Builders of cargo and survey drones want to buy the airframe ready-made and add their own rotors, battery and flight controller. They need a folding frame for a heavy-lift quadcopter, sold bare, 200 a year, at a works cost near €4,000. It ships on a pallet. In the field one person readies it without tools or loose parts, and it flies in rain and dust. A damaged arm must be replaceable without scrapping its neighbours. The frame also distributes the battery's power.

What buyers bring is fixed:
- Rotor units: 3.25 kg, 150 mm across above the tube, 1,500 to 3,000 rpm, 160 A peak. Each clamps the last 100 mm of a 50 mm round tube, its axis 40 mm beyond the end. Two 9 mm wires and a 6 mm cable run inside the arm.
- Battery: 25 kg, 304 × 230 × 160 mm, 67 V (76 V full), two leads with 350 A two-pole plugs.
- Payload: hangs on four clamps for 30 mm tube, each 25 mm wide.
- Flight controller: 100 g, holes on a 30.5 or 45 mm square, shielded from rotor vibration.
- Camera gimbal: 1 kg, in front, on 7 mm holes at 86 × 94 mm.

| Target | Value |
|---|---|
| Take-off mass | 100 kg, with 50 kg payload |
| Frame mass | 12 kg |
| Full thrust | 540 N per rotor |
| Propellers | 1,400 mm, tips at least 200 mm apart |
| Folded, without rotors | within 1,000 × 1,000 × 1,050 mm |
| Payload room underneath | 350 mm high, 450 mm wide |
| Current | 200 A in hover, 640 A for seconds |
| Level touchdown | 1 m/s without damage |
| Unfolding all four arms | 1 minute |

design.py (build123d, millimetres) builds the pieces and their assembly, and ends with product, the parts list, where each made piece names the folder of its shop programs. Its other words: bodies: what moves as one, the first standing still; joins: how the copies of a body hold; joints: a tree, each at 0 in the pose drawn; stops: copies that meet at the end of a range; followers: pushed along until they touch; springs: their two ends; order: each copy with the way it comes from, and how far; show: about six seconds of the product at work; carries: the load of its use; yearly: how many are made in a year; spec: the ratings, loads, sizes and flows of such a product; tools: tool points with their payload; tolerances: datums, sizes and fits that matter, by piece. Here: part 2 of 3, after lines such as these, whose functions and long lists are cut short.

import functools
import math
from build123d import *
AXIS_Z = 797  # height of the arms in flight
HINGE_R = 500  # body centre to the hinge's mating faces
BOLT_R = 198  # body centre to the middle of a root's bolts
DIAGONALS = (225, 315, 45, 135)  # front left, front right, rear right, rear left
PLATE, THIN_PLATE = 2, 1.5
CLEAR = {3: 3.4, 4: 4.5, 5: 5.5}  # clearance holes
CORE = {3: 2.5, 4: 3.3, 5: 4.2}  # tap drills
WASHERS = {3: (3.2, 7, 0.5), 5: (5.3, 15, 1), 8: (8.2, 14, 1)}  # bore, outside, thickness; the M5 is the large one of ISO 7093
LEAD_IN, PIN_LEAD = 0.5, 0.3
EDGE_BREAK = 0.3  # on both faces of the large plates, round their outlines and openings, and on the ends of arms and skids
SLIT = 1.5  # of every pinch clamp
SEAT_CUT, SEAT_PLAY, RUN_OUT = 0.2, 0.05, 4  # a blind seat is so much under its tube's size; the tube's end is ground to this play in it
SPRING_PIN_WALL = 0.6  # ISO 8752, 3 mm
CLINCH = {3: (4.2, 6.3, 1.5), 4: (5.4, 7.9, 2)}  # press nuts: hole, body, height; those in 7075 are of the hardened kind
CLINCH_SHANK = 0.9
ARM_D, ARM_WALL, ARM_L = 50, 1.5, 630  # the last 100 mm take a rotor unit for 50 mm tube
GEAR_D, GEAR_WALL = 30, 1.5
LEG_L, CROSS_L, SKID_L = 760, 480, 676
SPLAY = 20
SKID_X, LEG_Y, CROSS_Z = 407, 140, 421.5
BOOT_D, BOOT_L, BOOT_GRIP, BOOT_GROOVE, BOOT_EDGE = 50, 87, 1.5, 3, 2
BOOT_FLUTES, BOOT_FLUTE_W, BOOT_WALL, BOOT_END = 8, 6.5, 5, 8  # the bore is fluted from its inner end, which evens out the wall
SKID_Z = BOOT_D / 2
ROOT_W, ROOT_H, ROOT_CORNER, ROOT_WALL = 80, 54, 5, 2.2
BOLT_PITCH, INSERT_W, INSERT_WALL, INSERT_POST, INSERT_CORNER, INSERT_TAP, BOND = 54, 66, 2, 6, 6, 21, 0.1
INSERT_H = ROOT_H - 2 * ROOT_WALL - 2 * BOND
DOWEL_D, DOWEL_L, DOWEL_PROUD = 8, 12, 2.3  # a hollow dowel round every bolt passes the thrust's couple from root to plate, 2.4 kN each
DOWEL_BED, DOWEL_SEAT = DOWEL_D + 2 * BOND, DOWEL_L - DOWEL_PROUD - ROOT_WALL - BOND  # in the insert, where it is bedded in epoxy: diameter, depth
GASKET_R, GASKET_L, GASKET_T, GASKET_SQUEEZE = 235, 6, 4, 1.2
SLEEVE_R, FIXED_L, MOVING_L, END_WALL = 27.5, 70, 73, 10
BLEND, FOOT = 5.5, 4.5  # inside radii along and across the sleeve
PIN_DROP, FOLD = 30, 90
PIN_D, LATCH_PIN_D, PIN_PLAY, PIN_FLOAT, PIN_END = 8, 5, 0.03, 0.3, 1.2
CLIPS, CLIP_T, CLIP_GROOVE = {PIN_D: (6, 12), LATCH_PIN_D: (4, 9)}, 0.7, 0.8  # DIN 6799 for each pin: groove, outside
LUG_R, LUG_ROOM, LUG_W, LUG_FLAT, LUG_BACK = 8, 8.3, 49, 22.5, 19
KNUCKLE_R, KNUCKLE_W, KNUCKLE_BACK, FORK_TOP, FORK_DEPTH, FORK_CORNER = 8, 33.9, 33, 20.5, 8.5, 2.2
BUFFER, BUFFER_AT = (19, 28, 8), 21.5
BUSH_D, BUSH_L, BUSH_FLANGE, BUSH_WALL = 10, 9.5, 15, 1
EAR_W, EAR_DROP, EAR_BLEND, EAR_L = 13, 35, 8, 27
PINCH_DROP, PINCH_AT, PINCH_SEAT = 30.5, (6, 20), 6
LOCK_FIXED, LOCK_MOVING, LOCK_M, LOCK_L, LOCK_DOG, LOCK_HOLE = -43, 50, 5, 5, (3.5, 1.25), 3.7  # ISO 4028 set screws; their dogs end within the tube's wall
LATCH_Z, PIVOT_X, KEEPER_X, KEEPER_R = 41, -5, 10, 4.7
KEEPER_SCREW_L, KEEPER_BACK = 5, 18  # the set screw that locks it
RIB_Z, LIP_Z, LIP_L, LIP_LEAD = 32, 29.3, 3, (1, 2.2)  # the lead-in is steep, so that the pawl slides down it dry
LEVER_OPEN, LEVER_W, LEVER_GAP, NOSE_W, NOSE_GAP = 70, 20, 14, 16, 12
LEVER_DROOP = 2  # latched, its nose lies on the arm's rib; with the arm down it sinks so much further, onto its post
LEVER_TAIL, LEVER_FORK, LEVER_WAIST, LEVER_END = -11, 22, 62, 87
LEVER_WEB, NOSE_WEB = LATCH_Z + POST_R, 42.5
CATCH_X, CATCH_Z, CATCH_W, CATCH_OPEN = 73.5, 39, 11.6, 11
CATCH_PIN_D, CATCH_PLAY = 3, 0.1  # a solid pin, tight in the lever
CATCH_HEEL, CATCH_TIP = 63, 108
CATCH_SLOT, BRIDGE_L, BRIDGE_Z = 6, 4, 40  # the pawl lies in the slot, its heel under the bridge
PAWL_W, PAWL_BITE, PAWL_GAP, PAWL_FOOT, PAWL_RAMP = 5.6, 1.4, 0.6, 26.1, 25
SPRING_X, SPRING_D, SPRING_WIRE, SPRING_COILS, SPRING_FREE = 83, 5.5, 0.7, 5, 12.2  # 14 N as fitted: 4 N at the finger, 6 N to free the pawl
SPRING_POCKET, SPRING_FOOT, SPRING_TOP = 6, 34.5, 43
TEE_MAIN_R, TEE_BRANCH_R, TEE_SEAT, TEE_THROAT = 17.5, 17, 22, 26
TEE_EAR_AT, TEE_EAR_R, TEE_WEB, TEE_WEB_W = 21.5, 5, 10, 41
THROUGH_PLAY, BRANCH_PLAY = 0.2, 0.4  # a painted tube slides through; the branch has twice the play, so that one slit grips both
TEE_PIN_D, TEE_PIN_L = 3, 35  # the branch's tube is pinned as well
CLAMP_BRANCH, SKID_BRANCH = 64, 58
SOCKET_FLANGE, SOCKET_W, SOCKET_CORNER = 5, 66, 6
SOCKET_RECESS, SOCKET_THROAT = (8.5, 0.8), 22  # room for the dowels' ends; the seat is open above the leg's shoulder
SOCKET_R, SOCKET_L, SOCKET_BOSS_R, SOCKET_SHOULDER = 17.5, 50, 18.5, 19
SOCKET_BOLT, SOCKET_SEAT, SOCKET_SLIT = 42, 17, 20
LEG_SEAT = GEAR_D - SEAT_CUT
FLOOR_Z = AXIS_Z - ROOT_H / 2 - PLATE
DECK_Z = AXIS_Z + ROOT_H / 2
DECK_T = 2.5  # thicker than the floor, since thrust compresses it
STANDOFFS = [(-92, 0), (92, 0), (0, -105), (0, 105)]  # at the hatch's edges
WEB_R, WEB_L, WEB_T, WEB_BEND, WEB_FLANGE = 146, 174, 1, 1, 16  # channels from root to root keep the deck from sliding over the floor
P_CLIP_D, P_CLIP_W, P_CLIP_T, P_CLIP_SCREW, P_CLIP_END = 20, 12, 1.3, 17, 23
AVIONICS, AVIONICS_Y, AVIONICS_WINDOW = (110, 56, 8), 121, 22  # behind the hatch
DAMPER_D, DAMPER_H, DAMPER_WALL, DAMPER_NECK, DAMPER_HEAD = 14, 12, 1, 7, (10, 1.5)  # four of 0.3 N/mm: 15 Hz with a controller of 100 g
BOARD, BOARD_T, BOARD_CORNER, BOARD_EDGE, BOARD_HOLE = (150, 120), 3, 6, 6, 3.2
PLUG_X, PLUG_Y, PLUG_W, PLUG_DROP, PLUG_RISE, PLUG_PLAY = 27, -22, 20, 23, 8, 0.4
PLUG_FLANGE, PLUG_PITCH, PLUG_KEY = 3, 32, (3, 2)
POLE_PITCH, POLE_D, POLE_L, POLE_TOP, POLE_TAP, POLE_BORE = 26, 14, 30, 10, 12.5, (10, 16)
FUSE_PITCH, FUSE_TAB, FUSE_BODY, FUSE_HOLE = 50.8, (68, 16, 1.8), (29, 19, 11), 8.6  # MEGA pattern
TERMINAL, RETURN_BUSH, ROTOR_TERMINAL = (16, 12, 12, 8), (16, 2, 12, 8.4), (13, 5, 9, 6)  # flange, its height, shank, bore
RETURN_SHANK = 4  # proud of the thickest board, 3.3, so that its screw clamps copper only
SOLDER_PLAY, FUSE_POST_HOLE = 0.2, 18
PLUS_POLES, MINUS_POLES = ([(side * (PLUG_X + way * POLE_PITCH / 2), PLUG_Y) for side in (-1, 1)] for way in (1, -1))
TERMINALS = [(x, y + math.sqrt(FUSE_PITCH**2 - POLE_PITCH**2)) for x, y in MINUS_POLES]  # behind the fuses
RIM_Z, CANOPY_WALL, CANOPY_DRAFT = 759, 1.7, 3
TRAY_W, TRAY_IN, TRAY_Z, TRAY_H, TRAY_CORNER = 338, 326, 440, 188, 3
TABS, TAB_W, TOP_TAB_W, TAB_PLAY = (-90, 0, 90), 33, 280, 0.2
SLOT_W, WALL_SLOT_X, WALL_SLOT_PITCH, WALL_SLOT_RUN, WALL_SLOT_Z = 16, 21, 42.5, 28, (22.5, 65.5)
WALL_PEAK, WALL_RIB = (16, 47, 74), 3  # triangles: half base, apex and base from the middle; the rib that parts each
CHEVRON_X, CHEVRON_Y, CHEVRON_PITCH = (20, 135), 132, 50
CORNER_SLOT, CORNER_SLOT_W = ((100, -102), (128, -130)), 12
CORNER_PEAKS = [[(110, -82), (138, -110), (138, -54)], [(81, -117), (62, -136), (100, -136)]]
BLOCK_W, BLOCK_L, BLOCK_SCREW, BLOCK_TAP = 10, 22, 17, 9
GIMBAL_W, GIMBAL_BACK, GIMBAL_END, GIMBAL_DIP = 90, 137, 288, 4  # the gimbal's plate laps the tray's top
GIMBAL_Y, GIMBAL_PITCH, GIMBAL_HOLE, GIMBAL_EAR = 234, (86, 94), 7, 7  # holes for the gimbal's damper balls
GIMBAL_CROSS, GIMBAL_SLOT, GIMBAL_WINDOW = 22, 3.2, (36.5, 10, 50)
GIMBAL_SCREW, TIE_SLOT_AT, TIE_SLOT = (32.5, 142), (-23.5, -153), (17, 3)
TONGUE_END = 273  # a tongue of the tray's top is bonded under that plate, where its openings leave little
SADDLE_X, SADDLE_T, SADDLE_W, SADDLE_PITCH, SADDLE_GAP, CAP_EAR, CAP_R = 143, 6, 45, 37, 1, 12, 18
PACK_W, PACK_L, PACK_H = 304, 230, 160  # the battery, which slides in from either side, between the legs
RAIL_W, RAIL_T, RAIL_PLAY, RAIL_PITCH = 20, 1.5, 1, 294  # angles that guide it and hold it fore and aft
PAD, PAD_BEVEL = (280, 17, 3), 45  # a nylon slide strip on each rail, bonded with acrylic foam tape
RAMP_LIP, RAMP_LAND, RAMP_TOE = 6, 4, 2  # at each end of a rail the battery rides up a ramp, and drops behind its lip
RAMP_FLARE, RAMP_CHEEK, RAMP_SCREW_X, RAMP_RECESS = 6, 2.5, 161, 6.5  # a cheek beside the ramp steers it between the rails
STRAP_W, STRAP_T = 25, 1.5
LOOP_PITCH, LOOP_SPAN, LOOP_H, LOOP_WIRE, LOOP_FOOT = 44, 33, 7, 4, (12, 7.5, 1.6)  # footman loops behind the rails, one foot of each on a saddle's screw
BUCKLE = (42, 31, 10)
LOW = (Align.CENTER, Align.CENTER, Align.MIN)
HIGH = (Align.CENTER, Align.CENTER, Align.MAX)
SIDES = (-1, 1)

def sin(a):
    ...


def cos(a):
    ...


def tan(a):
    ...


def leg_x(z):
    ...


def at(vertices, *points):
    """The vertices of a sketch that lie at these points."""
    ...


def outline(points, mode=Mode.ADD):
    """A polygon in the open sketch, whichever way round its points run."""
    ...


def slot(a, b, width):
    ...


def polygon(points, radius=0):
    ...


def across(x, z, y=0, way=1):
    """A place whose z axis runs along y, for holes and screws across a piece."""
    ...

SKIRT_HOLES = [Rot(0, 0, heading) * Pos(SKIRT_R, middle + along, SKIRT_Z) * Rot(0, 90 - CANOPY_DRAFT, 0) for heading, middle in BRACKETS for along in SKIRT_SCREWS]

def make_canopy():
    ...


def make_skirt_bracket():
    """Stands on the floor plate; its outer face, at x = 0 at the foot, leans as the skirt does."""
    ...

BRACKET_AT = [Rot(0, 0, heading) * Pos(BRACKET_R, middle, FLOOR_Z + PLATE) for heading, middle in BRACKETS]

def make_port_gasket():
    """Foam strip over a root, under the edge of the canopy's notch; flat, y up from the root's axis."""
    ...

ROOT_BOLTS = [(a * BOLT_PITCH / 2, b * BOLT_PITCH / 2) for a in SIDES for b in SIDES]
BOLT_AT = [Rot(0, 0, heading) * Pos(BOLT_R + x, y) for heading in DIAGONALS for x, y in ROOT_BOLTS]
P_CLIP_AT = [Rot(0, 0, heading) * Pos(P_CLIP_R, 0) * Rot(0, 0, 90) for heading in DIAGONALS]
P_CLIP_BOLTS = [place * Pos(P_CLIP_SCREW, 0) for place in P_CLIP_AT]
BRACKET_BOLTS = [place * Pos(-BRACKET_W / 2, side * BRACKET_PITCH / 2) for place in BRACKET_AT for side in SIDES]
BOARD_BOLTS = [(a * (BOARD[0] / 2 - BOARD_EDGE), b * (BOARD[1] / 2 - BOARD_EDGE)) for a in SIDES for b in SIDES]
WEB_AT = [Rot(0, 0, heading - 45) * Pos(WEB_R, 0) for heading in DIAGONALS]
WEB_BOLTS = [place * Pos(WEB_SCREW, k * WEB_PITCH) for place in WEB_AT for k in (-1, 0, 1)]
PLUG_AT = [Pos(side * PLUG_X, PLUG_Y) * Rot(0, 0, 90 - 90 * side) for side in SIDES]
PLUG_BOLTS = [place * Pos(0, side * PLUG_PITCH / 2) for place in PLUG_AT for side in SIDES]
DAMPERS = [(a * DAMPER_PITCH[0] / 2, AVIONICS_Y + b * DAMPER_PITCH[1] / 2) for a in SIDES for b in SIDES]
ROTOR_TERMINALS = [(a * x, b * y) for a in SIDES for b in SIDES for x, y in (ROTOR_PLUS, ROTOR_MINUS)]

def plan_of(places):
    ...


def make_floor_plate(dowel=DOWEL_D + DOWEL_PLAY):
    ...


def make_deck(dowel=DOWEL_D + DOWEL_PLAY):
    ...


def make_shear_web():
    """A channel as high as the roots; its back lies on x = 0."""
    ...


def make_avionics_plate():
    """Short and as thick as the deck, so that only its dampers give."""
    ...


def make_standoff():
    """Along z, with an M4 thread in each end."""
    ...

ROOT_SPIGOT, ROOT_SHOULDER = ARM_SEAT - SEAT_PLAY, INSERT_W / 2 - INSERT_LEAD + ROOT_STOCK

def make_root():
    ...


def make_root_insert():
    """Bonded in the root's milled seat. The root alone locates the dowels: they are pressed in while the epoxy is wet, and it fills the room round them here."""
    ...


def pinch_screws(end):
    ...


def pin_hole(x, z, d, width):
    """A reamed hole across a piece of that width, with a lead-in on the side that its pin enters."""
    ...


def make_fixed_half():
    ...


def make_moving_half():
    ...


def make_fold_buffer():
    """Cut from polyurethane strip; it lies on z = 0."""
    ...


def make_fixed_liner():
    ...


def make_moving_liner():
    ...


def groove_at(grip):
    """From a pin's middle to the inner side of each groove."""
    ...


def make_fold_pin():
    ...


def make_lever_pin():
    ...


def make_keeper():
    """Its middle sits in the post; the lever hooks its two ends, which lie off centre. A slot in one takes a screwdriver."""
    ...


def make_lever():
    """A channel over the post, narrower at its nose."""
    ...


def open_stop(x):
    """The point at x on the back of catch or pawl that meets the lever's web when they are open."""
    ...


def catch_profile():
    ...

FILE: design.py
def catch_slots():
    """From above: the slot for the pawl, right through, and its run under the bridge."""
    strip = lambda x0, x1: polygon([(x0, -CATCH_SLOT / 2), (x1, -CATCH_SLOT / 2), (x1, CATCH_SLOT / 2), (x0, CATCH_SLOT / 2)], 1.6)
    return strip(CATCH_HEEL + BRIDGE_L, LEVER_END + 2), strip(CATCH_HEEL - 3, CATCH_X)


def make_catch():
    """The lever's narrow tip. Lifting it swings the pawl from under the lip, then lifts the lever; pressing it shuts the lever and leaves the pawl free."""
    through, under = catch_slots()
    with BuildPart() as catch:
        extrude(Plane.XZ * catch_profile(), CATCH_W / 2, both=True)
        extrude(through, NOSE_WEB, mode=Mode.SUBTRACT)
        extrude(under, BRIDGE_Z, mode=Mode.SUBTRACT)
        add(pin_hole(CATCH_X, CATCH_Z, CATCH_PIN_D + CATCH_PLAY, CATCH_W), mode=Mode.SUBTRACT)
    return catch.part


def pawl_profile():
    """Its toe lies outward of the pin, so a pull on the lever draws it further under the lip."""
    lip, toe, shelf = MOVING_L + LIP_L, LIP_Z - PAWL_GAP, SPRING_FOOT + 2
    tip, ramp = lip - PAWL_BITE, toe - 0.4 - PAWL_FOOT
    with BuildSketch(mode=Mode.PRIVATE) as side:
        heel = [(CATCH_HEEL, BRIDGE_Z - 2), (CATCH_HEEL, BRIDGE_Z), (CATCH_X - 4, BRIDGE_Z), (CATCH_X - 2.2, NOSE_WEB - 0.3)]
        tail = [open_stop(lip + 2), (lip + 3, shelf), (LEVER_END, shelf), (LEVER_END, SPRING_FOOT - 1.5), (lip + 5.5, RIB_Z)]
        hook = [(lip + 4.5, PAWL_FOOT), (tip + ramp * tan(PAWL_RAMP), PAWL_FOOT), (tip, PAWL_FOOT + ramp), (tip, toe), (lip + 2, toe), (lip + 2, RIB_Z + 1.4), (CATCH_X - 1, RIB_Z + 2)]
        outline([*heel, *tail, *hook])
        fillet(at(side.vertices(), *heel[2:], tail[1], tail[4], *hook[4:]), 1.6)
        fillet(at(side.vertices(), tail[3], hook[0]), 1)
    return side.sketch


def make_pawl():
    """On the catch's pin. Its spring holds it under the lip, and through its heel holds the catch down."""
    with BuildPart() as pawl:
        extrude(Plane.XZ * pawl_profile(), PAWL_W / 2, both=True)
        with Locations((SPRING_X, 0, SPRING_FOOT)):
            Cylinder(SPRING_POCKET / 2, SPRING_TOP - SPRING_FOOT, align=LOW, mode=Mode.SUBTRACT)
        add(pin_hole(CATCH_X, CATCH_Z, CATCH_PIN_D + CATCH_PLAY, PAWL_W), mode=Mode.SUBTRACT)
    return pawl.part


def make_catch_spring():
    with BuildPart() as spring:
        Cylinder(SPRING_D / 2, SPRING_TOP - SPRING_FOOT, align=LOW)
        Cylinder(SPRING_D / 2 - SPRING_WIRE, SPRING_TOP - SPRING_FOOT, align=LOW, mode=Mode.SUBTRACT)
    return spring.part


# ================================================================ tubes, along z from 0
def tube(d, wall, length, holes=(), ground=(), broken=False):
    """Each hole: its place and its diameter."""
    with BuildPart() as part:
        with BuildSketch():
            Circle(d / 2)
            Circle(d / 2 - wall, mode=Mode.SUBTRACT)
        extrude(amount=length)
        if ground:
            with BuildSketch(Plane.XZ):
                outline([*ground, (d, ground[-1][1]), (d, ground[0][1])])
            revolve(axis=Axis.Z, mode=Mode.SUBTRACT)
        if broken:
            chamfer(part.faces().filter_by(Plane.XY).edges(), EDGE_BREAK)
        for place, hole in holes:
            with Locations(place):
                Cylinder(hole / 2, 2 * d, mode=Mode.SUBTRACT)
    return part.part


def ground_end(d, end, mouth):
    """(radius, z) along the end of a tube that is ground for its seat; it runs out softly, past the seat's mouth."""
    radius, way = (d - SEAT_CUT - SEAT_PLAY) / 2, math.copysign(1, mouth - end)
    return [(radius, end), (radius, mouth + way), (d / 2, mouth + way * (1 + RUN_OUT))]


def tee_pin(branch):
    """From where a tee's axes cross to the pin in its branch."""
    return (TEE_SEAT + branch) / 2


LEG_TOP = (FLOOR_Z - SKID_Z) / cos(SPLAY) - TEE_SEAT - LEG_L  # from the floor plate down to the leg's end
ARM_GROUND, LEG_GROUND = ground_end(ARM_D, 0, MOVING_L - END_WALL), ground_end(GEAR_D, LEG_L, LEG_L + LEG_TOP - SOCKET_L)
ARM_HOLES = [(across(0, LOCK_MOVING - END_WALL), LOCK_HOLE)]
LEG_HOLES = [(across(0, LEG_L + LEG_TOP - SOCKET_BOLT), CLEAR[4]), (Rot(0, 0, 90) * across(0, tee_pin(SKID_BRANCH) - TEE_SEAT), TEE_PIN_D)]
CROSS_HOLES = [(across(0, CROSS_L / 2 + side * (leg_x(CROSS_Z) - tee_pin(CLAMP_BRANCH))), TEE_PIN_D) for side in SIDES]


def make_arm_tube():
    return tube(ARM_D, ARM_WALL, ARM_L, ARM_HOLES, ARM_GROUND, broken=True)


def make_leg():
    return tube(GEAR_D, GEAR_WALL, LEG_L, LEG_HOLES, LEG_GROUND)


def make_cross_tube():
    return tube(GEAR_D, GEAR_WALL, CROSS_L, CROSS_HOLES)


def make_skid():
    return tube(GEAR_D, GEAR_WALL, SKID_L, broken=True)


# ================================================================ landing gear fittings
def boot_flutes():
    with BuildSketch(Plane.XY.offset(BOOT_END), mode=Mode.PRIVATE) as flutes, PolarLocations(0, BOOT_FLUTES // 2, angular_range=180):
        SlotOverall(BOOT_D - 2 * BOOT_WALL, BOOT_FLUTE_W)
    return flutes.sketch


def make_skid_sleeve():
    with BuildPart() as boot:
        with BuildSketch(Plane.XZ) as section:
            bore = (GEAR_D - BOOT_GRIP) / 2
            outline([(bore, 0), (BOOT_D / 2, 0), (BOOT_D / 2, BOOT_L), (bore, BOOT_L)])
            chamfer(section.vertices().group_by(Axis.X)[0], 2 * LEAD_IN)
            fillet(section.vertices().group_by(Axis.X)[-1], BOOT_EDGE)
            with Locations(*[(BOOT_D / 2, BOOT_L * k / 3) for k in (1, 2)]):
                Circle(BOOT_GROOVE / 2, mode=Mode.SUBTRACT)
        revolve(axis=Axis.Z)
        extrude(boot_flutes(), BOOT_L, mode=Mode.SUBTRACT)
    return boot.part


def tee_ears(lean, branch):
    """The four screws of a tee, (x, z): two in its crotches, two at the end of its branch."""
    out = branch - TEE_EAR_R
    return ([(TEE_EAR_AT, TEE_EAR_AT * (side + sin(lean)) / cos(lean)) for side in SIDES]
            + [(out * cos(lean) - side * TEE_EAR_AT * sin(lean), out * sin(lean) + side * TEE_EAR_AT * cos(lean)) for side in SIDES])


def tee_ends(lean, branch):
    ears = tee_ears(lean, branch)
    return ears[0][1] - TEE_EAR_R, ears[1][1] + TEE_EAR_R


def tee_web(lean, branch):
    low, high = tee_ends(lean, branch)
    with BuildSketch(mode=Mode.PRIVATE) as web:
        outline([(0, low), (TEE_EAR_AT, low), (TEE_EAR_AT, high), (0, high)])
        with Locations(Rot(0, 0, lean) * Pos(branch, 0)):
            Rectangle(branch - TEE_EAR_AT / 2, TEE_WEB_W, align=(Align.MAX, Align.CENTER))
            Rectangle(TEE_EAR_R, 2 * TEE_EAR_AT, align=(Align.MAX, Align.CENTER))
        with Locations(*tee_ears(lean, branch)):
            Circle(TEE_EAR_R)
        along = lambda v: v.X * cos(lean) + v.Y * sin(lean)
        aside = lambda v: abs(v.Y * cos(lean) - v.X * sin(lean))
        fillet([v for v in web.vertices() if abs(aside(v) - TEE_WEB_W / 2) < 1e-3 and v.X > TEE_EAR_AT + 1 and along(v) < branch - TEE_EAR_R], FOOT)
    return web.sketch


def tee(lean, branch):
    """A one-piece clamp: a tube passes along z, a second ends in the branch, which rises by lean from x. One slit serves both."""
    ears, (low, high) = tee_ears(lean, branch), tee_ends(lean, branch)
    axis, bore, seat = Rot(0, 90 - lean, 0), (GEAR_D + THROUGH_PLAY) / 2, (GEAR_D + BRANCH_PLAY) / 2
    with BuildPart() as part:
        with Locations((0, 0, low)):
            Cylinder(TEE_MAIN_R, high - low, align=LOW)
        with Locations(axis):
            Cylinder(TEE_BRANCH_R, branch, rotation=(0, 0, 180), align=LOW)
        extrude(Plane.XZ * tee_web(lean, branch), TEE_WEB / 2, both=True)
        with Locations((0, 0, low)):
            Cylinder(bore, high - low, align=LOW, mode=Mode.SUBTRACT)
        with Locations(axis):
            Cylinder(TEE_THROAT / 2, branch, align=LOW, mode=Mode.SUBTRACT)
            with Locations((0, 0, TEE_SEAT)):
                Cylinder(seat, branch, align=LOW, mode=Mode.SUBTRACT)
            with Locations((0, 0, branch)):
                Cone(seat, seat + LEAD_IN, LEAD_IN, align=HIGH, mode=Mode.SUBTRACT)
        with Locations(Pos(0, 0, high), Pos(0, 0, low) * Rot(180, 0, 0)):
            Cone(bore, bore + LEAD_IN, LEAD_IN, align=HIGH, mode=Mode.SUBTRACT)
        Box(2 * branch, SLIT, 3 * branch, align=(Align.MIN, Align.CENTER, Align.CENTER), mode=Mode.SUBTRACT)
        with Locations(*[across(x, z) for x, z in ears]):
            Cylinder(CLEAR[3] / 2, TEE_WEB / 2, align=LOW, mode=Mode.SUBTRACT)
            Cylinder(3 / 2, TEE_WEB / 2, align=HIGH, mode=Mode.SUBTRACT)
        with Locations(tee_pin_place(lean, branch)):
            Cylinder(TEE_PIN_D / 2, 3 * TEE_BRANCH_R, mode=Mode.SUBTRACT)
    return part.part


def tee_pin_place(lean, branch):
    return across(tee_pin(branch) * cos(lean), tee_pin(branch) * sin(lean))


def make_cross_clamp():
    return tee(SPLAY, CLAMP_BRANCH)


def make_skid_tee():
    return tee(0, SKID_BRANCH)


SOCKET_X = BOLT_R * cos(45)
SOCKET_AXIS = Pos(leg_x(FLOOR_Z) - SOCKET_X, 0, 0) * Rot(0, 180 - SPLAY, 0)  # its z runs down the leg
SOCKET_BOLTS = [(BOLT_PITCH * cos(45) * cos(a), BOLT_PITCH * cos(45) * sin(a)) for a in (0, 90, 180, 270)]


def socket_sections():
    """The flange, the boss under it, and the sleeve with flats for its bolt."""
    ends = [((SOCKET_AXIS * Pos(0, 0, s)).position.X, 0) for s in (SOCKET_SHOULDER - 4, SOCKET_L - 4)]
    with BuildSketch(mode=Mode.PRIVATE) as flange:
        RectangleRounded(SOCKET_W, SOCKET_W, SOCKET_CORNER, rotation=45)
    with BuildSketch(mode=Mode.PRIVATE) as sleeve:
        Circle(SOCKET_R)
        Rectangle(3 * SOCKET_R, 2 * SOCKET_SEAT, mode=Mode.INTERSECT)
    return flange.sketch, slot(*ends, 2 * SOCKET_BOSS_R), sleeve.sketch


def make_leg_socket():
    """Its flange lies under the floor plate, on z = 0; the leg leans toward +x."""
    bore = LEG_SEAT / 2
    flange, boss, sleeve = socket_sections()
    shoulder = Plane(SOCKET_AXIS).offset(SOCKET_SHOULDER)
    with BuildPart() as socket:
        extrude(boss, -SOCKET_L)
        split(bisect_by=shoulder, keep=Keep.BOTTOM)
        extrude(flange, -SOCKET_FLANGE)
        extrude(shoulder * sleeve, SOCKET_L - SOCKET_SHOULDER)
        with Locations(SOCKET_AXIS):
            Cylinder(SOCKET_THROAT / 2, SOCKET_L, mode=Mode.SUBTRACT)
            with Locations((0, 0, LEG_TOP)):
                Cylinder(bore, SOCKET_L, align=LOW, mode=Mode.SUBTRACT)
            with Locations((0, 0, SOCKET_L)):
                Cone(bore, bore + LEAD_IN, LEAD_IN, align=HIGH, mode=Mode.SUBTRACT)
                Box(3 * SOCKET_R, SLIT, SOCKET_SLIT, align=HIGH, mode=Mode.SUBTRACT)
            with Locations(across(0, SOCKET_BOLT)):
                Cylinder(CLEAR[4] / 2, 3 * SOCKET_R, mode=Mode.SUBTRACT)
        with Locations(*SOCKET_BOLTS):
            Cylinder(CLEAR[5] / 2, SOCKET_FLANGE, align=HIGH, mode=Mode.SUBTRACT)
            Cylinder(SOCKET_RECESS[0] / 2, SOCKET_RECESS[1], align=HIGH, mode=Mode.SUBTRACT)
    return socket.part


# ================================================================ tray
BLOCK_X, BLOCK_Y = (TRAY_W - BLOCK_W) / 2, TRAY_IN / 2 - BLOCK_SCREW
BLOCK_Z = TRAY_H / 2 - PLATE - BLOCK_W / 2  # from the middle of the wall
SADDLE_BOLTS = [(a * SADDLE_X, b * LEG_Y + c * SADDLE_PITCH / 2) for a in SIDES for b in SIDES for c in SIDES]
RAIL_Y, RAIL_MID = PACK_L / 2 + RAIL_PLAY + RAIL_T, (RAIL_W + RAIL_T) / 2  # a rail's back, and from there to the middle of its foot
RAIL_AT = [Rot(0, 0, turn) * Pos(0, -RAIL_Y, TRAY_Z + PLATE) for turn in (0, 180)]
RAIL_BOLTS, RAMP_BOLTS = ([place * Pos(side * x, RAIL_MID) for place in RAIL_AT for side in SIDES] for x in (RAIL_PITCH / 2, RAMP_SCREW_X))
RAIL_L = PACK_W + 2 * RAIL_PLAY  # and as much between the ramps' lips
LOOP_X, LOOP_Y = SADDLE_X - LOOP_PITCH / 2, LEG_Y - SADDLE_PITCH / 2
LOOP_AT = [Pos(a * LOOP_X, b * LOOP_Y, TRAY_Z + PLATE) * Rot(0, 0, 90 - 90 * a) for a in SIDES for b in SIDES]
LOOP_BOLTS = [place * Pos(-LOOP_PITCH / 2, 0) for place in LOOP_AT]
TRAY_NUTS = RAIL_BOLTS + RAMP_BOLTS + LOOP_BOLTS
GIMBAL_BOLTS = [(side * GIMBAL_SCREW[0], -GIMBAL_SCREW[1]) for side in SIDES]
PACK_Z = RAIL_T + PAD[2]
STRAP_RUN = (LOOP_Y - STRAP_T / 2, 0), (PACK_L / 2, PACK_Z + PACK_H - LOOP_H)  # y, z of its inside, from a loop's bar to the battery's edge


def tray_panel():
    """What the tray's floor and top share: herringbone slots and corner holes."""
    with BuildSketch(mode=Mode.PRIVATE) as panel:
        Rectangle(TRAY_W, TRAY_IN)
        for side in SIDES:
            for k in range(5):
                y = k * CHEVRON_PITCH - CHEVRON_Y
                run = min(CHEVRON_X[1] - CHEVRON_X[0], CHEVRON_Y - y - 6)
                add(slot((side * CHEVRON_X[0], y), (side * (CHEVRON_X[0] + run), y + run), SLOT_W), mode=Mode.SUBTRACT)
            add(slot(*((side * x, y) for x, y in CORNER_SLOT), CORNER_SLOT_W), mode=Mode.SUBTRACT)
            for peak in CORNER_PEAKS:
                add(polygon([(side * x, y) for x, y in peak], 1.5), mode=Mode.SUBTRACT)
        with GridLocations(2 * BLOCK_X, 2 * BLOCK_Y, 2, 2):
            Circle(CLEAR[3] / 2, mode=Mode.SUBTRACT)
    return panel.sketch


def make_tray_floor():
    with BuildPart() as floor:
        with BuildSketch():
            add(tray_panel())
            with Locations(*[(x, side * TRAY_IN / 2) for x in TABS for side in SIDES]):
                Rectangle(TAB_W, 2 * THIN_PLATE)
            with Locations(*SADDLE_BOLTS):
                Circle(CLEAR[3] / 2, mode=Mode.SUBTRACT)
            with Locations(*plan_of(TRAY_NUTS)):
                Circle(CLINCH[3][0] / 2, mode=Mode.SUBTRACT)
        extrude(amount=PLATE)
    return floor.part


def gimbal_openings():
    cross = GIMBAL_CROSS
    with BuildSketch(mode=Mode.PRIVATE) as openings:
        with GridLocations(2 * GIMBAL_WINDOW[0], 1, 2, 1):
            RectangleRounded(*GIMBAL_WINDOW[1:], 2)
        for turn in (45, -45):
            SlotCenterToCenter(2 * cross / cos(45), GIMBAL_SLOT, rotation=turn)
        with PolarLocations(cross, 4):
            SlotCenterToCenter(cross, GIMBAL_SLOT, rotation=90)
        with Locations((0, -cross - 14)):
            SlotOverall(18, 7)  # for the gimbal's cable
    return openings.sketch


def make_gimbal_doubler():
    """The gimbal's plate, in the axes of the tray's top, on which it lies."""
    half = GIMBAL_W / 2
    with BuildPart() as doubler:
        with BuildSketch() as plan:
            edge = [(half, -GIMBAL_BACK), (half, GIMBAL_EAR - GIMBAL_END), (GIMBAL_PITCH[0] / 2, 0.5 - GIMBAL_END), (10, GIMBAL_DIP - GIMBAL_END), (8, 2 * GIMBAL_DIP - GIMBAL_END)]
            outline(edge + [(-x, y) for x, y in edge[::-1]])
            fillet(plan.vertices().group_by(Axis.Y)[-1], TRAY_CORNER)
            with Locations((0, -GIMBAL_Y)):
                with GridLocations(*GIMBAL_PITCH, 2, 2):
                    Circle(GIMBAL_EAR)
                    Circle(GIMBAL_HOLE / 2, mode=Mode.SUBTRACT)
                add(gimbal_openings(), mode=Mode.SUBTRACT)
            with Locations(*GIMBAL_BOLTS):
                Circle(CLEAR[3] / 2, mode=Mode.SUBTRACT)
            with Locations(TIE_SLOT_AT):
                SlotOverall(*TIE_SLOT, mode=Mode.SUBTRACT)
        extrude(amount=THIN_PLATE)
    return doubler.part


def make_tray_top():
    """With a tongue on its front edge, which leaves room for the gimbal's damper balls."""
    with BuildPart() as top:
        with BuildSketch():
            add(tray_panel())
            with Locations(*[(0, side * TRAY_IN / 2) for side in SIDES]):
                Rectangle(TOP_TAB_W, 2 * THIN_PLATE)
            with Locations((0, -TONGUE_END)):
                RectangleRounded(GIMBAL_W, TONGUE_END - GIMBAL_BACK - 2 * TRAY_CORNER, TRAY_CORNER, align=(Align.CENTER, Align.MIN))
                RectangleRounded(2 * GIMBAL_CROSS, 2 * GIMBAL_DIP, TRAY_CORNER)
            with Locations((0, -GIMBAL_Y)):
                with GridLocations(*GIMBAL_PITCH, 2, 2):
                    Circle(GIMBAL_EAR, mode=Mode.SUBTRACT)
                add(gimbal_openings(), mode=Mode.SUBTRACT)
            with Locations(*GIMBAL_BOLTS):
                Circle(CLINCH[3][0] / 2, mode=Mode.SUBTRACT)
            with Locations(TIE_SLOT_AT):
                SlotOverall(*TIE_SLOT, mode=Mode.SUBTRACT)
        extrude(amount=PLATE)
    return top.part

def make_tray_wall():
    with BuildPart() as wall:
        with BuildSketch():
            RectangleRounded(TRAY_W, TRAY_H, TRAY_CORNER)
            with Locations(*[(x, -TRAY_H / 2) for x in TABS]):
                Rectangle(TAB_W + TAB_PLAY, 2 * PLATE + TAB_PLAY, mode=Mode.SUBTRACT)
            with Locations((0, TRAY_H / 2)):
                Rectangle(TOP_TAB_W + TAB_PLAY, 2 * PLATE + TAB_PLAY, mode=Mode.SUBTRACT)
            for up in SIDES:
                for side in SIDES:
                    for k in range(3):
                        x = WALL_SLOT_X + k * WALL_SLOT_PITCH
                        add(slot((side * x, up * WALL_SLOT_Z[0]), (side * (x + WALL_SLOT_RUN), up * WALL_SLOT_Z[1]), SLOT_W), mode=Mode.SUBTRACT)
                    base, apex, foot = WALL_PEAK
                    add(polygon([(side * WALL_RIB / 2, up * foot), (side * base, up * foot), (side * WALL_RIB / 2, up * apex)], 0.8), mode=Mode.SUBTRACT)
            with GridLocations(2 * BLOCK_X, 2 * BLOCK_Z, 2, 2):
                Circle(CLEAR[3] / 2, mode=Mode.SUBTRACT)
        extrude(amount=THIN_PLATE)
    return wall.part


def make_corner_block():
    """Square bar; the wall's screw goes into its end at z = 0, the panel's across it."""
    with BuildPart() as block:
        Box(BLOCK_W, BLOCK_W, BLOCK_L, align=LOW)
        Cylinder(3 / 2, BLOCK_TAP + 1, align=LOW, mode=Mode.SUBTRACT)
        Cylinder(CORE[3] / 2, BLOCK_TAP + 3, align=LOW, mode=Mode.SUBTRACT)
        with Locations(across(0, BLOCK_SCREW)):
            Cylinder(3 / 2, BLOCK_W, mode=Mode.SUBTRACT)
    return block.part


SADDLE_H = TRAY_Z - CROSS_Z


def make_saddle():
    """Flat, round the cross tube at the origin; y is up. Its two threads take the tray's screws from above and the cap's from below."""
    with BuildPart() as saddle:
        with BuildSketch():
            add(polygon([(-SADDLE_W / 2, SADDLE_GAP / 2), (SADDLE_W / 2, SADDLE_GAP / 2), (SADDLE_W / 2, SADDLE_H), (-SADDLE_W / 2, SADDLE_H)], 1))
            Circle(GEAR_D / 2, mode=Mode.SUBTRACT)
        extrude(amount=SADDLE_T)
        with Locations(*[across(side * SADDLE_PITCH / 2, SADDLE_T / 2) for side in SIDES]):
            Cylinder(3 / 2, 3 * SADDLE_H, mode=Mode.SUBTRACT)
    return saddle.part


def make_saddle_cap():
    with BuildPart() as cap:
        with BuildSketch() as ring:
            Circle(CAP_R)
            split(bisect_by=Plane.XZ.offset(SADDLE_GAP / 2), keep=Keep.TOP)
            add(polygon([(side * SADDLE_W / 2, -SADDLE_GAP / 2 - drop) for side, drop in ((-1, 0), (1, 0), (1, CAP_EAR), (-1, CAP_EAR))], 1))
            Circle(GEAR_D / 2, mode=Mode.SUBTRACT)
        extrude(amount=SADDLE_T)
        with Locations(*[across(side * SADDLE_PITCH / 2, SADDLE_T / 2) for side in SIDES]):
            Cylinder(CLEAR[3] / 2, 3 * SADDLE_H, mode=Mode.SUBTRACT)
    return cap.part


def make_battery_rail():
    """An angle along x, its corner on the axis."""
    with BuildPart() as rail:
        with BuildSketch(Plane.YZ):
            outline([(0, 0), (RAIL_W, 0), (RAIL_W, RAIL_T), (RAIL_T, RAIL_T), (RAIL_T, RAIL_W), (0, RAIL_W)])
        extrude(amount=RAIL_L / 2, both=True)
        with Locations((0, RAIL_MID)), GridLocations(RAIL_PITCH, 1, 2, 1):
            Cylinder(CLEAR[3] / 2, 3 * RAIL_T, mode=Mode.SUBTRACT)
    return rail.part


def make_battery_pad():
    """It lies on z = 0, along x; both ends are sawn on the slant."""
    long, wide, thick = PAD
    with BuildPart() as pad:
        with BuildSketch(Plane.XZ):
            Trapezoid(long, thick, PAD_BEVEL, align=(Align.CENTER, Align.MIN))
        extrude(amount=wide / 2, both=True)
    return pad.part


def make_left_ramp():
    """It stands on the tray's floor against a rail's end, which keeps it from turning; in the rail's axes."""
    lip, end, top = RAIL_L / 2, TRAY_W / 2, PACK_Z + RAMP_LIP
    mouth = [(lip, RAIL_T), (end, RAIL_T - RAMP_FLARE)]
    with BuildPart() as ramp:
        with BuildSketch(Plane.XZ):
            outline([(lip, 0), (end, 0), (end, RAMP_TOE), (lip + RAMP_LAND, top), (lip, top)])
        extrude(amount=RAIL_W, both=True)
        extrude(polygon([*mouth, (end, RAIL_W), (lip, RAIL_W)]), RAIL_W, mode=Mode.INTERSECT)
        extrude(polygon(mouth + [(x, y - RAMP_CHEEK) for x, y in mouth[::-1]]), RAIL_W)
        with Locations((RAMP_SCREW_X, RAIL_MID, RAMP_TOE)):
            Cylinder(RAMP_RECESS / 2, RAIL_W, align=LOW, mode=Mode.SUBTRACT)
            Cylinder(CLEAR[3] / 2, RAMP_TOE, align=HIGH, mode=Mode.SUBTRACT)
    return ramp.part


def make_right_ramp():
    with BuildPart() as ramp:
        mirror(make_left_ramp(), Plane.YZ)
    return ramp.part


def make_board():
    with BuildPart() as board:
        with BuildSketch():
            RectangleRounded(*BOARD, BOARD_CORNER)
            for points, d in ((BOARD_BOLTS, BOARD_HOLE), (TERMINALS + MINUS_POLES, TERMINAL[2] + SOLDER_PLAY), (ROTOR_TERMINALS, ROTOR_TERMINAL[2] + SOLDER_PLAY), (PLUS_POLES, FUSE_POST_HOLE)):
                with Locations(*points):
                    Circle(d / 2, mode=Mode.SUBTRACT)
        extrude(amount=BOARD_T)
    return board.part


FUSE_POST_L = RETURN_BUSH[1] + BOARD_T + TERMINAL[1]


def make_fuse_post():
    """Stands on a plus pole, and reaches through the board to the fuse."""
    with BuildPart() as post:
        Cylinder(POLE_D / 2, FUSE_POST_L, align=LOW)
        chamfer(post.edges().filter_by(GeomType.CIRCLE), LEAD_IN)
        Cylinder(RETURN_BUSH[3] / 2, FUSE_POST_L, align=LOW, mode=Mode.SUBTRACT)
    return post.part


# ================================================================ bought parts
def make_screw(d, length, cap=False):
    """ISO 7380 button head, or ISO 4762 cap head."""
    head, high, key = ({3: (5.5, 3, 2.5)} if cap else {3: (5.7, 1.65, 2), 4: (7.6, 2.2, 2.5), 5: (9.5, 2.75, 3), 8: (14, 4.4, 5)})[d]
    tip = min(0.12 * d, 0.6)
    with BuildPart() as screw:
        with BuildSketch(Plane.XZ):
            with BuildLine():
                rim, crown = ((head / 2, 0.9 * high), (0.45 * head, high)) if cap else ((head / 2, 0.15 * high), (0.25 * head, high))
                Polyline(crown, (0, high), (0, -length), (d / 2 - tip, -length), (d / 2, tip - length), (d / 2, 0), (head / 2, 0), rim)
                RadiusArc(rim, crown, -0.5 * head)
            make_face()
        revolve(axis=Axis.Z)
        with BuildSketch(Plane.XY.offset(high)):
            RegularPolygon(key / 2, 6, major_radius=False)
        extrude(amount=-0.6 * high, mode=Mode.SUBTRACT)
    return screw.part


def make_locknut(d):
    """ISO 10511."""
    flats, body, high = {3: (5.5, 2.4, 4), 4: (7, 3.2, 5)}[d]
    with BuildPart() as nut:
        with BuildSketch():
            RegularPolygon(flats / 2, 6, major_radius=False)
        extrude(amount=body)
        Cylinder(0.46 * flats, high, align=LOW)
        Cylinder(d / 2, high, align=LOW, mode=Mode.SUBTRACT)
    return nut.part


def make_press_nut(d):
    shank, body, high = CLINCH[d]
    with BuildPart() as nut:
        Cylinder(body / 2, high, align=LOW)
        Cylinder(shank / 2, CLINCH_SHANK, align=HIGH)
        Cylinder(d / 2, 4 * high, mode=Mode.SUBTRACT)
    return nut.part


def make_set_screw(d, length):
    """ISO 4026."""
    with BuildPart() as screw:
        Cylinder(d / 2, length, align=HIGH)
        chamfer(screw.faces().sort_by(Axis.Z)[0].edges(), 0.12 * d)
        with BuildSketch():
            RegularPolygon(d / 4, 6, major_radius=False)
        extrude(amount=-d / 2, mode=Mode.SUBTRACT)
    return screw.part


def make_lock_screw():
    """ISO 4028, with a short dog; its shoulder lies on z = 0."""
    with BuildPart() as screw:
        with Locations((0, 0, LOCK_L - LOCK_DOG[1])):
            add(make_set_screw(LOCK_M, LOCK_L - LOCK_DOG[1]))
        Cylinder(LOCK_DOG[0] / 2, LOCK_DOG[1], align=HIGH)
    return screw.part


def make_p_clip():
    """It stands on z = 0, round a bundle that runs along y; its legs point toward +x."""
    outside = P_CLIP_D / 2 + P_CLIP_T
    with BuildPart() as clip:
        with BuildSketch(Plane.XZ):
            Rectangle(P_CLIP_END, 2 * P_CLIP_T, align=(Align.MIN, Align.MIN))
            with Locations((0, outside)):
                Circle(outside)
                Circle(P_CLIP_D / 2, mode=Mode.SUBTRACT)
        extrude(amount=P_CLIP_W / 2, both=True)
        with Locations((P_CLIP_SCREW, 0)):
            Cylinder(CLEAR[4] / 2, 2 * P_CLIP_T, align=LOW, mode=Mode.SUBTRACT)
    return clip.part


def make_washer(d):
    bore, outside, thickness = WASHERS[d]
    with BuildPart() as washer:
        Cylinder(outside / 2, thickness, align=LOW)
        Cylinder(bore / 2, thickness, align=LOW, mode=Mode.SUBTRACT)
    return washer.part


def make_e_clip(groove, outside):
    """DIN 6799, open toward +x."""
    with BuildPart() as clip:
        with BuildSketch():
            Circle(outside / 2)
            Circle(groove / 2, mode=Mode.SUBTRACT)
            Rectangle(outside, 0.85 * groove, align=(Align.MIN, Align.CENTER), mode=Mode.SUBTRACT)
        extrude(amount=CLIP_T)
    return clip.part


def make_bush():
    with BuildPart() as bush:
        with Locations((0, 0, BUSH_WALL)):
            Cylinder(BUSH_D / 2, BUSH_L, align=HIGH)
            Cylinder(BUSH_FLANGE / 2, BUSH_WALL, align=HIGH)
            Cylinder(PIN_D / 2, BUSH_L, align=HIGH, mode=Mode.SUBTRACT)
    return bush.part


def make_dowel(d, length, bore=0):
    """It stands on z = 0."""
    with BuildPart() as dowel:
        Cylinder(d / 2, length, align=LOW)
        chamfer(dowel.edges().filter_by(GeomType.CIRCLE), PIN_LEAD)
        if bore:
            Cylinder(bore / 2, length, align=LOW, mode=Mode.SUBTRACT)
    return dowel.part


def make_damper_rubber():
    """A hollow ball that stands on z = 0; a neck at each end buttons into a plate."""
    neck, head, half = DAMPER_NECK / 2, DAMPER_HEAD[0] / 2, DAMPER_H / 2
    end, bore = half + DECK_T + DAMPER_HEAD[1], neck - DAMPER_WALL
    with BuildPart() as ball:
        with BuildSketch(Plane.XZ.shift_origin((0, 0, half))):
            with BuildLine():
                ThreePointArc((head, half), (DAMPER_D / 2, 0), (head, -half))
                ThreePointArc((bore, half - DAMPER_WALL), (DAMPER_D / 2 - DAMPER_WALL, 0), (bore, DAMPER_WALL - half))
                for way in SIDES:
                    Polyline(*((r, way * z) for r, z in ((head, half), (neck, half), (neck, half + DECK_T), (head, half + DECK_T), (neck, end), (bore, end), (bore, half - DAMPER_WALL))))
            make_face()
        revolve(axis=Axis.Z)
    return ball.part


HEXAGON_STANDOFF_M = 3  # thread, major diameter
HEXAGON_STANDOFF_L = 10  # length
HEXAGON_STANDOFF_AF = 5.5  # width across flats
HEXAGON_STANDOFF_DEPTH = 5  # thread depth from each end; half of L where it runs right through


def make_hexagon_standoff_standoff():
    up = (Align.CENTER, Align.CENTER, Align.MIN)
    with BuildPart() as standoff:
        Cylinder(0.59 * HEXAGON_STANDOFF_AF, HEXAGON_STANDOFF_L, align=up)
        chamfer(standoff.edges().filter_by(GeomType.CIRCLE), 0.08 * HEXAGON_STANDOFF_AF)  # turned ends, which cut the hexagon's corners
        with BuildSketch():
            RegularPolygon(HEXAGON_STANDOFF_AF / 2, 6, major_radius=False, rotation=30)
        extrude(amount=HEXAGON_STANDOFF_L, mode=Mode.INTERSECT)
        with Locations((0, 0, 0), (0, 0, HEXAGON_STANDOFF_L - HEXAGON_STANDOFF_DEPTH)):
            Cylinder(HEXAGON_STANDOFF_M / 2, HEXAGON_STANDOFF_DEPTH, align=up, mode=Mode.SUBTRACT)  # threads, at their major diameter
    return standoff.part


def make_spring_pin(d, length):
    """ISO 8752, as fitted; along z, its middle at the origin."""
    wall = SPRING_PIN_WALL
    with BuildPart() as pin:
        Cylinder(d / 2, length)
        chamfer(pin.edges().filter_by(GeomType.CIRCLE), wall / 2)
        Cylinder(d / 2 - wall, length, mode=Mode.SUBTRACT)
        with Locations((0, -d / 2)):
            Box(0.6 * wall, d, length, mode=Mode.SUBTRACT)
    return pin.part


SPRING_WASHER_OD = 14.8  # outer diameter, greatest
SPRING_WASHER_S = 2  # thickness, pressed flat
SPRING_WASHER_B = 3  # width of the section


def make_spring_washer_washer():
    with BuildPart() as washer:
        Cylinder(SPRING_WASHER_OD / 2, SPRING_WASHER_S, align=(Align.CENTER, Align.CENTER, Align.MIN))
        Cylinder(SPRING_WASHER_OD / 2 - SPRING_WASHER_B, 3 * SPRING_WASHER_S, mode=Mode.SUBTRACT)
        with Locations(Location((SPRING_WASHER_OD / 2, 0, SPRING_WASHER_S / 2), (30, 0, 0))):  # the slanting split
            Box(SPRING_WASHER_OD / 2, 0.12 * SPRING_WASHER_B + 0.1, 4 * SPRING_WASHER_S, mode=Mode.SUBTRACT)
    return washer.part


def make_terminal(flange, height, shank, bore, length=BOARD_T):
    """Its flange stands on z = 0, and its shank is soldered through the board."""
    with BuildPart() as terminal:
        Cylinder(flange / 2, height, align=LOW)
        Cylinder(shank / 2, length, align=HIGH)
        Cylinder(bore / 2, 4 * height, mode=Mode.SUBTRACT)
    return terminal.part


def make_main_fuse():
    """Its tabs lie on z = 0, along x."""
    with BuildPart() as fuse:
        with BuildSketch():
            RectangleRounded(*FUSE_TAB[:2], 3)
            with GridLocations(FUSE_PITCH, 1, 2, 1):
                Circle(FUSE_HOLE / 2, mode=Mode.SUBTRACT)
        extrude(amount=FUSE_TAB[2])
        with Locations((0, 0, FUSE_TAB[2] / 2)):
            Box(*FUSE_BODY)
    return fuse.part


def make_battery_plug():
    """The body of a two-pole panel socket. Its flange lies under z = 0, its mouths look down, and plus is toward +x."""
    with BuildPart() as plug:
        with BuildSketch(Plane.XY.offset(-PLUG_DROP)):
            SlotCenterToCenter(POLE_PITCH, PLUG_W)
        extrude(amount=PLUG_DROP + PLUG_RISE)
        with BuildSketch():
            SlotCenterToCenter(POLE_PITCH, PLUG_W + 2 * PLUG_FLANGE)
            SlotCenterToCenter(PLUG_PITCH, PLUG_W / 2, rotation=90)
            with GridLocations(1, PLUG_PITCH, 1, 2):
                Circle(CLEAR[3] / 2, mode=Mode.SUBTRACT)
        extrude(amount=-PLUG_FLANGE)
        with GridLocations(POLE_PITCH, 1, 2, 1):
            Cylinder(POLE_BORE[0] / 2, PLUG_DROP, align=HIGH, mode=Mode.SUBTRACT)
            with Locations((0, 0, POLE_TOP)):
                Cylinder(POLE_D / 2, POLE_L, align=HIGH, mode=Mode.SUBTRACT)
        with Locations((0, PLUG_W / 2, -PLUG_FLANGE)):  # key
            Box(PLUG_KEY[0], 2 * PLUG_KEY[1], PLUG_DROP, align=HIGH, mode=Mode.SUBTRACT)
    return plug.part


def make_plug_pole():
    """A contact sleeve under z = 0, with an M8 thread in its top."""
    with BuildPart() as pole:
        Cylinder(POLE_D / 2, POLE_L, align=HIGH)
        Cylinder(8 / 2, POLE_TAP, align=HIGH, mode=Mode.SUBTRACT)
        with Locations((0, 0, -POLE_L)):
            Cylinder(POLE_BORE[0] / 2, POLE_BORE[1], align=LOW, mode=Mode.SUBTRACT)
    return pole.part


def make_strap_loop():
    """A footman loop along x, on z = 0."""
    with BuildPart() as loop:
        with BuildLine(Plane.XZ) as wire:
            FilletPolyline((-LOOP_SPAN / 2, 0), (-LOOP_SPAN / 2, LOOP_H), (LOOP_SPAN / 2, LOOP_H), (LOOP_SPAN / 2, 0), radius=0.75 * LOOP_WIRE)
        with BuildSketch(), Locations((-LOOP_SPAN / 2, 0)):
            Circle(LOOP_WIRE / 2)
        sweep(path=wire.line)
        with BuildSketch():
            with GridLocations(LOOP_SPAN + LOOP_FOOT[0] - LOOP_WIRE - 1, 1, 2, 1):
                SlotOverall(*LOOP_FOOT[:2])
            with GridLocations(LOOP_PITCH, 1, 2, 1):
                Circle(CLEAR[3] / 2, mode=Mode.SUBTRACT)
        extrude(amount=LOOP_FOOT[2])
    return loop.part


def make_battery_strap():
    """Over the battery, with a sewn eye at each end round a loop's bar, at z = 0."""
    room = polygon([*STRAP_RUN, *((-y, z) for y, z in STRAP_RUN[::-1])])
    with BuildPart() as strap:
        with BuildSketch(Plane.YZ):
            add(room)
            offset(amount=STRAP_T)
            add(room, mode=Mode.SUBTRACT)
            Rectangle(3 * LOOP_Y, LOOP_WIRE, mode=Mode.SUBTRACT)
            with GridLocations(2 * LOOP_Y, 1, 2, 1):
                Circle(LOOP_WIRE / 2 + STRAP_T)
                Circle(LOOP_WIRE / 2, mode=Mode.SUBTRACT)
        extrude(amount=STRAP_W / 2, both=True)
    return strap.part


def make_strap_buckle():
    """A cam buckle; the strap runs through it along z, from x = 0 outward."""
    long, wide, high = BUCKLE
    with BuildPart() as buckle:
        with BuildSketch(Plane.XZ):
            RectangleRounded(high, long, high / 3, align=(Align.MIN, Align.CENTER))
        extrude(amount=wide / 2, both=True)
        Box(STRAP_T, STRAP_W, long, align=(Align.MIN, Align.CENTER, Align.CENTER), mode=Mode.SUBTRACT)
        with Locations((0, 0, -long / 8)):  # under the thumb lever
            Box(2 * high - 5, STRAP_W, long / 2, mode=Mode.SUBTRACT)
    return buckle.part


# ================================================================ places
FLIP = Rot(180, 0, 0)
ROOT_AT = [Rot(0, 0, heading) * Pos(BOLT_R, 0, AXIS_Z) for heading in DIAGONALS]
HINGE_AT = [Rot(0, 0, heading) * Pos(HINGE_R, 0, AXIS_Z) for heading in DIAGONALS]
ARM_AT = [place * Pos(0, 0, -PIN_DROP) * Rot(0, FOLD, 0) * Pos(0, 0, PIN_DROP) for place in HINGE_AT]
LEVER_AT = [place * Pos(PIVOT_X, 0, LATCH_Z) * Rot(0, LEVER_DROOP, 0) * Pos(-PIVOT_X, 0, -LATCH_Z) for place in HINGE_AT]
CORNERS = [(-1, -1), (1, -1), (1, 1), (-1, 1)]  # in the order of the diagonals
LEG_UP = [Vector(-sx * sin(SPLAY), 0, cos(SPLAY)) for sx, sy in CORNERS]
FEET = [Vector(sx * SKID_X, sy * LEG_Y, SKID_Z) for sx, sy in CORNERS]
SOCKET_AT = [Pos(sx * SOCKET_X, sy * LEG_Y, FLOOR_Z) * Rot(0, 0, 90 - 90 * sx) for sx, sy in CORNERS]
LEG_AT = [Plane(foot + up * TEE_SEAT, x_dir=Vector(0, 1, 0).cross(up), z_dir=up).location for foot, up in zip(FEET, LEG_UP)]
TEE_AT = [Plane(foot, x_dir=up, z_dir=(0, -sx, 0)).location for foot, up, (sx, sy) in zip(FEET, LEG_UP, CORNERS)]
CLAMP_AT = [Plane((sx * leg_x(CROSS_Z), sy * LEG_Y, CROSS_Z), x_dir=(-sx * cos(SPLAY), 0, -sin(SPLAY)), z_dir=up).location for up, (sx, sy) in zip(LEG_UP, CORNERS)]
LEG_BOLT_AT = [place * SOCKET_AXIS * across(0, SOCKET_BOLT, 0, sx * sy) for place, (sx, sy) in zip(SOCKET_AT, CORNERS)]
SADDLE_AT = [Plane((sx * SADDLE_X - SADDLE_T / 2, sy * LEG_Y, CROSS_Z), x_dir=(0, 1, 0), z_dir=(1, 0, 0)).location for sx, sy in CORNERS]
TRAY_MID = TRAY_Z + TRAY_H / 2
BLOCK_AT = [across(sx * BLOCK_X, TRAY_MID + up * BLOCK_Z, sy * TRAY_IN / 2, -sy) for up in SIDES for sx, sy in CORNERS]
TOP_Z, BOARD_Z = TRAY_Z + TRAY_H, FLOOR_Z + PLATE + HEXAGON_STANDOFF_L
AVIONICS_Z = DECK_Z + DECK_T + DAMPER_H
POLE_Z, FUSE_Z = FLOOR_Z + POLE_TOP, BOARD_Z + BOARD_T + TERMINAL[1]
FUSE_AT = [Plane(((a[0] + b[0]) / 2, (a[1] + b[1]) / 2, FUSE_Z), x_dir=(b[0] - a[0], b[1] - a[1], 0)).location for a, b in zip(PLUS_POLES, TERMINALS)]
STACK_AT = [Pos(x, y, BOARD_Z + RETURN_SHANK) for x, y in MINUS_POLES] + [Pos(x, y, FUSE_Z + FUSE_TAB[2]) for x, y in TERMINALS + PLUS_POLES]
STACK_H = WASHERS[8][2] + SPRING_WASHER_S
TEE_PIN_AT = [place * tee_pin_place(SPLAY, CLAMP_BRANCH) for place in CLAMP_AT] + [place * tee_pin_place(0, SKID_BRANCH) for place in TEE_AT]
STRAP_AT = [Pos(side * LOOP_X, 0, TRAY_Z + PLATE + LOOP_H) for side in SIDES]
STRAP_FOOT, STRAP_TOP = (Vector(0, y, z) for y, z in STRAP_RUN)
BUCKLE_AT = Plane((STRAP_FOOT + STRAP_TOP) / 2, x_dir=(STRAP_TOP - STRAP_FOOT).cross(Vector(1, 0, 0)), z_dir=STRAP_TOP - STRAP_FOOT).location

if __name__ == "__main__":
    root, insert, gasket, bracket, standoff, web = make_root(), make_root_insert(), make_port_gasket(), make_skirt_bracket(), make_standoff(), make_shear_web()
    fixed, moving, pin, lever, catch, pawl, spring, arm = make_fixed_half(), make_moving_half(), make_fold_pin(), make_lever(), make_catch(), make_pawl(), make_catch_spring(), make_arm_tube()
    socket, leg, cross, skid, clamp, skid_tee, boot = make_leg_socket(), make_leg(), make_cross_tube(), make_skid(), make_cross_clamp(), make_skid_tee(), make_skid_sleeve()
    wall, block, saddle, cap, rail, pad = make_tray_wall(), make_corner_block(), make_saddle(), make_saddle_cap(), make_battery_rail(), make_battery_pad()
    keeper, lever_pin, pin_clip, lever_clip, set_screw = make_keeper(), make_lever_pin(), make_e_clip(*CLIPS[PIN_D]), make_e_clip(*CLIPS[LATCH_PIN_D]), make_set_screw(4, KEEPER_SCREW_L)
    plug, pole, post, fuse, washer3, washer8, lock_washer = make_battery_plug(), make_plug_pole(), make_fuse_post(), make_main_fuse(), make_washer(3), make_washer(8), make_spring_washer_washer()
    terminal, return_bush, rotor_terminal = make_terminal(*TERMINAL), make_terminal(*RETURN_BUSH, RETURN_SHANK), make_terminal(*ROTOR_TERMINAL)
    bush, spacer, rubber, strap, buckle = make_bush(), make_hexagon_standoff_standoff(), make_damper_rubber(), make_battery_strap(), make_strap_buckle()
    dowel, catch_pin = make_dowel(DOWEL_D, DOWEL_L, CLEAR[5]), make_dowel(CATCH_PIN_D, NOSE_W)
    buffer, fixed_liner, moving_liner, lock_screw = make_fold_buffer(), make_fixed_liner(), make_moving_liner(), make_lock_screw()
    left_ramp, right_ramp = make_left_ramp(), make_right_ramp()
    branch_pin, p_clip, loop, washer5 = make_spring_pin(TEE_PIN_D, TEE_PIN_L), make_p_clip(), make_strap_loop(), make_washer(5)
    m3x6, m3x8, m3x10, m3x20, m4x8, m4x10, m4x40, m5x25, m8x16, m8x20, m8x30 = (
        make_screw(*size) for size in ((3, 6), (3, 8), (3, 10), (3, 20), (4, 8), (4, 10), (4, 40), (5, 25), (8, 16), (8, 20), (8, 30)))
    cap10, cap12, nut3, nut4, press3, press4 = make_screw(3, 10, cap=True), make_screw(3, 12, cap=True), make_locknut(3), make_locknut(4), make_press_nut(3), make_press_nut(4)
    halves = [(place, -FIXED_L, LOCK_FIXED) for place in HINGE_AT] + [(place, MOVING_L, LOCK_MOVING) for place in ARM_AT]
    assembly = Compound(children=[
        Pos(0, 0, FLOOR_Z) * make_floor_plate(),  # Floor plate-1
        Pos(0, 0, DECK_Z) * make_deck(),  # Deck-1
        Pos(0, 0, RIM_Z) * make_canopy(),  # Canopy-1
        *[Pos(0, 0, RIM_Z) * place * washer3 for place in SKIRT_HOLES],  # Canopy washer
        *[Pos(0, 0, RIM_Z) * place * Pos(0, 0, WASHERS[3][2]) * m3x10 for place in SKIRT_HOLES],  # Canopy screw
        *[place * bracket for place in BRACKET_AT],  # Skirt bracket
        *[place * Pos(0, 0, -PLATE) * FLIP * m3x8 for place in BRACKET_BOLTS],  # Bracket screw
        *[Pos(x, y, AXIS_Z) * standoff for x, y in STANDOFFS],  # Standoff
        *[place * m4x10 for place in [Pos(x, y, FLOOR_Z) * FLIP for x, y in STANDOFFS] + [Pos(x, y, DECK_Z + DECK_T) for x, y in STANDOFFS]],  # Standoff screw
        *[place * Pos(0, 0, AXIS_Z) * web for place in WEB_AT],  # Shear web
        *[place * Pos(0, 0, AXIS_Z) * turn * Pos(0, 0, WEB_T - ROOT_H / 2) * press4 for turn in (Pos(), FLIP) for place in WEB_BOLTS],  # Web nut
        *[place * face * m4x8 for face in (Pos(0, 0, FLOOR_Z) * FLIP, Pos(0, 0, DECK_Z + DECK_T)) for place in WEB_BOLTS],  # Web screw
        *[place * root for place in ROOT_AT],  # Root
        *[place * insert for place in ROOT_AT],  # Root insert
        *[place * Pos(x, y) * turn * Pos(0, 0, INSERT_H / 2 - DOWEL_SEAT) * dowel for place in ROOT_AT for turn in (FLIP, Pos()) for x, y in ROOT_BOLTS],  # Root dowel
        *[place * Plane.YZ.offset(GASKET_R - BOLT_R).location * gasket for place in ROOT_AT],  # Port gasket
        *[place * Pos(0, 0, DECK_Z + DECK_T) * washer5 for place in BOLT_AT],  # Deck washer
        *[place * Pos(0, 0, DECK_Z + DECK_T + WASHERS[5][2]) * m5x25 for place in BOLT_AT],  # Deck screw
        *[place * Pos(0, 0, FLOOR_Z - SOCKET_FLANGE) * FLIP * m5x25 for place in BOLT_AT],  # Socket screw
        *[place * Pos(0, 0, FLOOR_Z + PLATE) * p_clip for place in P_CLIP_AT],  # Lead clip
        *[place * Pos(0, 0, FLOOR_Z + PLATE + 2 * P_CLIP_T) * m4x8 for place in P_CLIP_BOLTS],  # Clip screw
        *[place * Pos(0, 0, FLOOR_Z) * FLIP * press4 for place in P_CLIP_BOLTS],  # Clip nut
        *[place * Pos(0, 0, FLOOR_Z) * plug for place in PLUG_AT],  # Battery plug
        *[place * Pos(side * POLE_PITCH / 2, 0, POLE_Z) * pole for place in PLUG_AT for side in SIDES],  # Plug pole
        *[place * Pos(0, 0, FLOOR_Z - PLUG_FLANGE) * FLIP * m3x10 for place in PLUG_BOLTS],  # Plug screw
        *[place * Pos(0, 0, FLOOR_Z + PLATE) * nut3 for place in PLUG_BOLTS],  # Plug nut
        Pos(0, 0, BOARD_Z) * make_board(),  # Distribution board-1
        *[Pos(x, y, FLOOR_Z + PLATE) * spacer for x, y in BOARD_BOLTS],  # Board spacer
        *[place * m3x6 for place in [Pos(x, y, FLOOR_Z) * FLIP for x, y in BOARD_BOLTS] + [Pos(x, y, BOARD_Z + BOARD_T) for x, y in BOARD_BOLTS]],  # Board screw
        *[Pos(x, y, BOARD_Z + BOARD_T) * terminal for x, y in TERMINALS],  # Power terminal
        *[Pos(x, y, BOARD_Z) * FLIP * return_bush for x, y in MINUS_POLES],  # Return bush
        *[Pos(x, y, BOARD_Z + BOARD_T) * rotor_terminal for x, y in ROTOR_TERMINALS],  # Rotor terminal
        *[Pos(x, y, POLE_Z) * post for x, y in PLUS_POLES],  # Fuse post
        *[place * fuse for place in FUSE_AT],  # Main fuse
        *[place * washer8 for place in STACK_AT],  # Terminal washer
        *[place * Pos(0, 0, WASHERS[8][2]) * lock_washer for place in STACK_AT],  # Lock washer
        *[place * Pos(0, 0, STACK_H) * m8x20 for place in STACK_AT[:2]],  # Return screw
        *[place * Pos(0, 0, STACK_H) * m8x16 for place in STACK_AT[2:4]],  # Terminal screw
        *[place * Pos(0, 0, STACK_H) * m8x30 for place in STACK_AT[4:]],  # Post screw
        Pos(0, AVIONICS_Y, AVIONICS_Z) * make_avionics_plate(),  # Avionics plate-1
        *[Pos(x, y, DECK_Z + DECK_T) * rubber for x, y in DAMPERS],  # Damper rubber
        *[place * fixed for place in HINGE_AT],  # Fixed half
        *[place * moving for place in ARM_AT],  # Moving half
        *[place * Pos(END_WALL, 0, 0) * Rot(0, 90, 0) * arm for place in ARM_AT],  # Arm tube
        *[place * Pos(-FORK_DEPTH, 0, -PIN_DROP - BUFFER_AT) * Rot(0, 90, 0) * buffer for place in HINGE_AT],  # Fold buffer
        *[place * Pos(-END_WALL, 0, 0) * fixed_liner for place in HINGE_AT],  # Fixed liner
        *[place * Pos(END_WALL, 0, 0) * Rot(0, 0, 180) * moving_liner for place in ARM_AT],  # Moving liner
        *[place * across(lock, 0, side * ROOT_SPIGOT / 2, side) * lock_screw for place, end, lock in halves for side in SIDES],  # Lock screw
        *[place * across(x, -PINCH_DROP, EAR_W / 2) * cap12 for place, end, lock in halves for x in pinch_screws(end)],  # Pinch screw
        *[place * across(0, -PIN_DROP, side * KNUCKLE_W / 2, side) * bush for place in ARM_AT for side in SIDES],  # Bush
        *[place * across(0, -PIN_DROP) * pin for place in HINGE_AT],  # Fold pin
        *[place * across(0, -PIN_DROP, side * groove_at(LUG_W), side) * Rot(0, 0, -90 * side) * pin_clip for place in HINGE_AT for side in SIDES],  # Fold pin clip
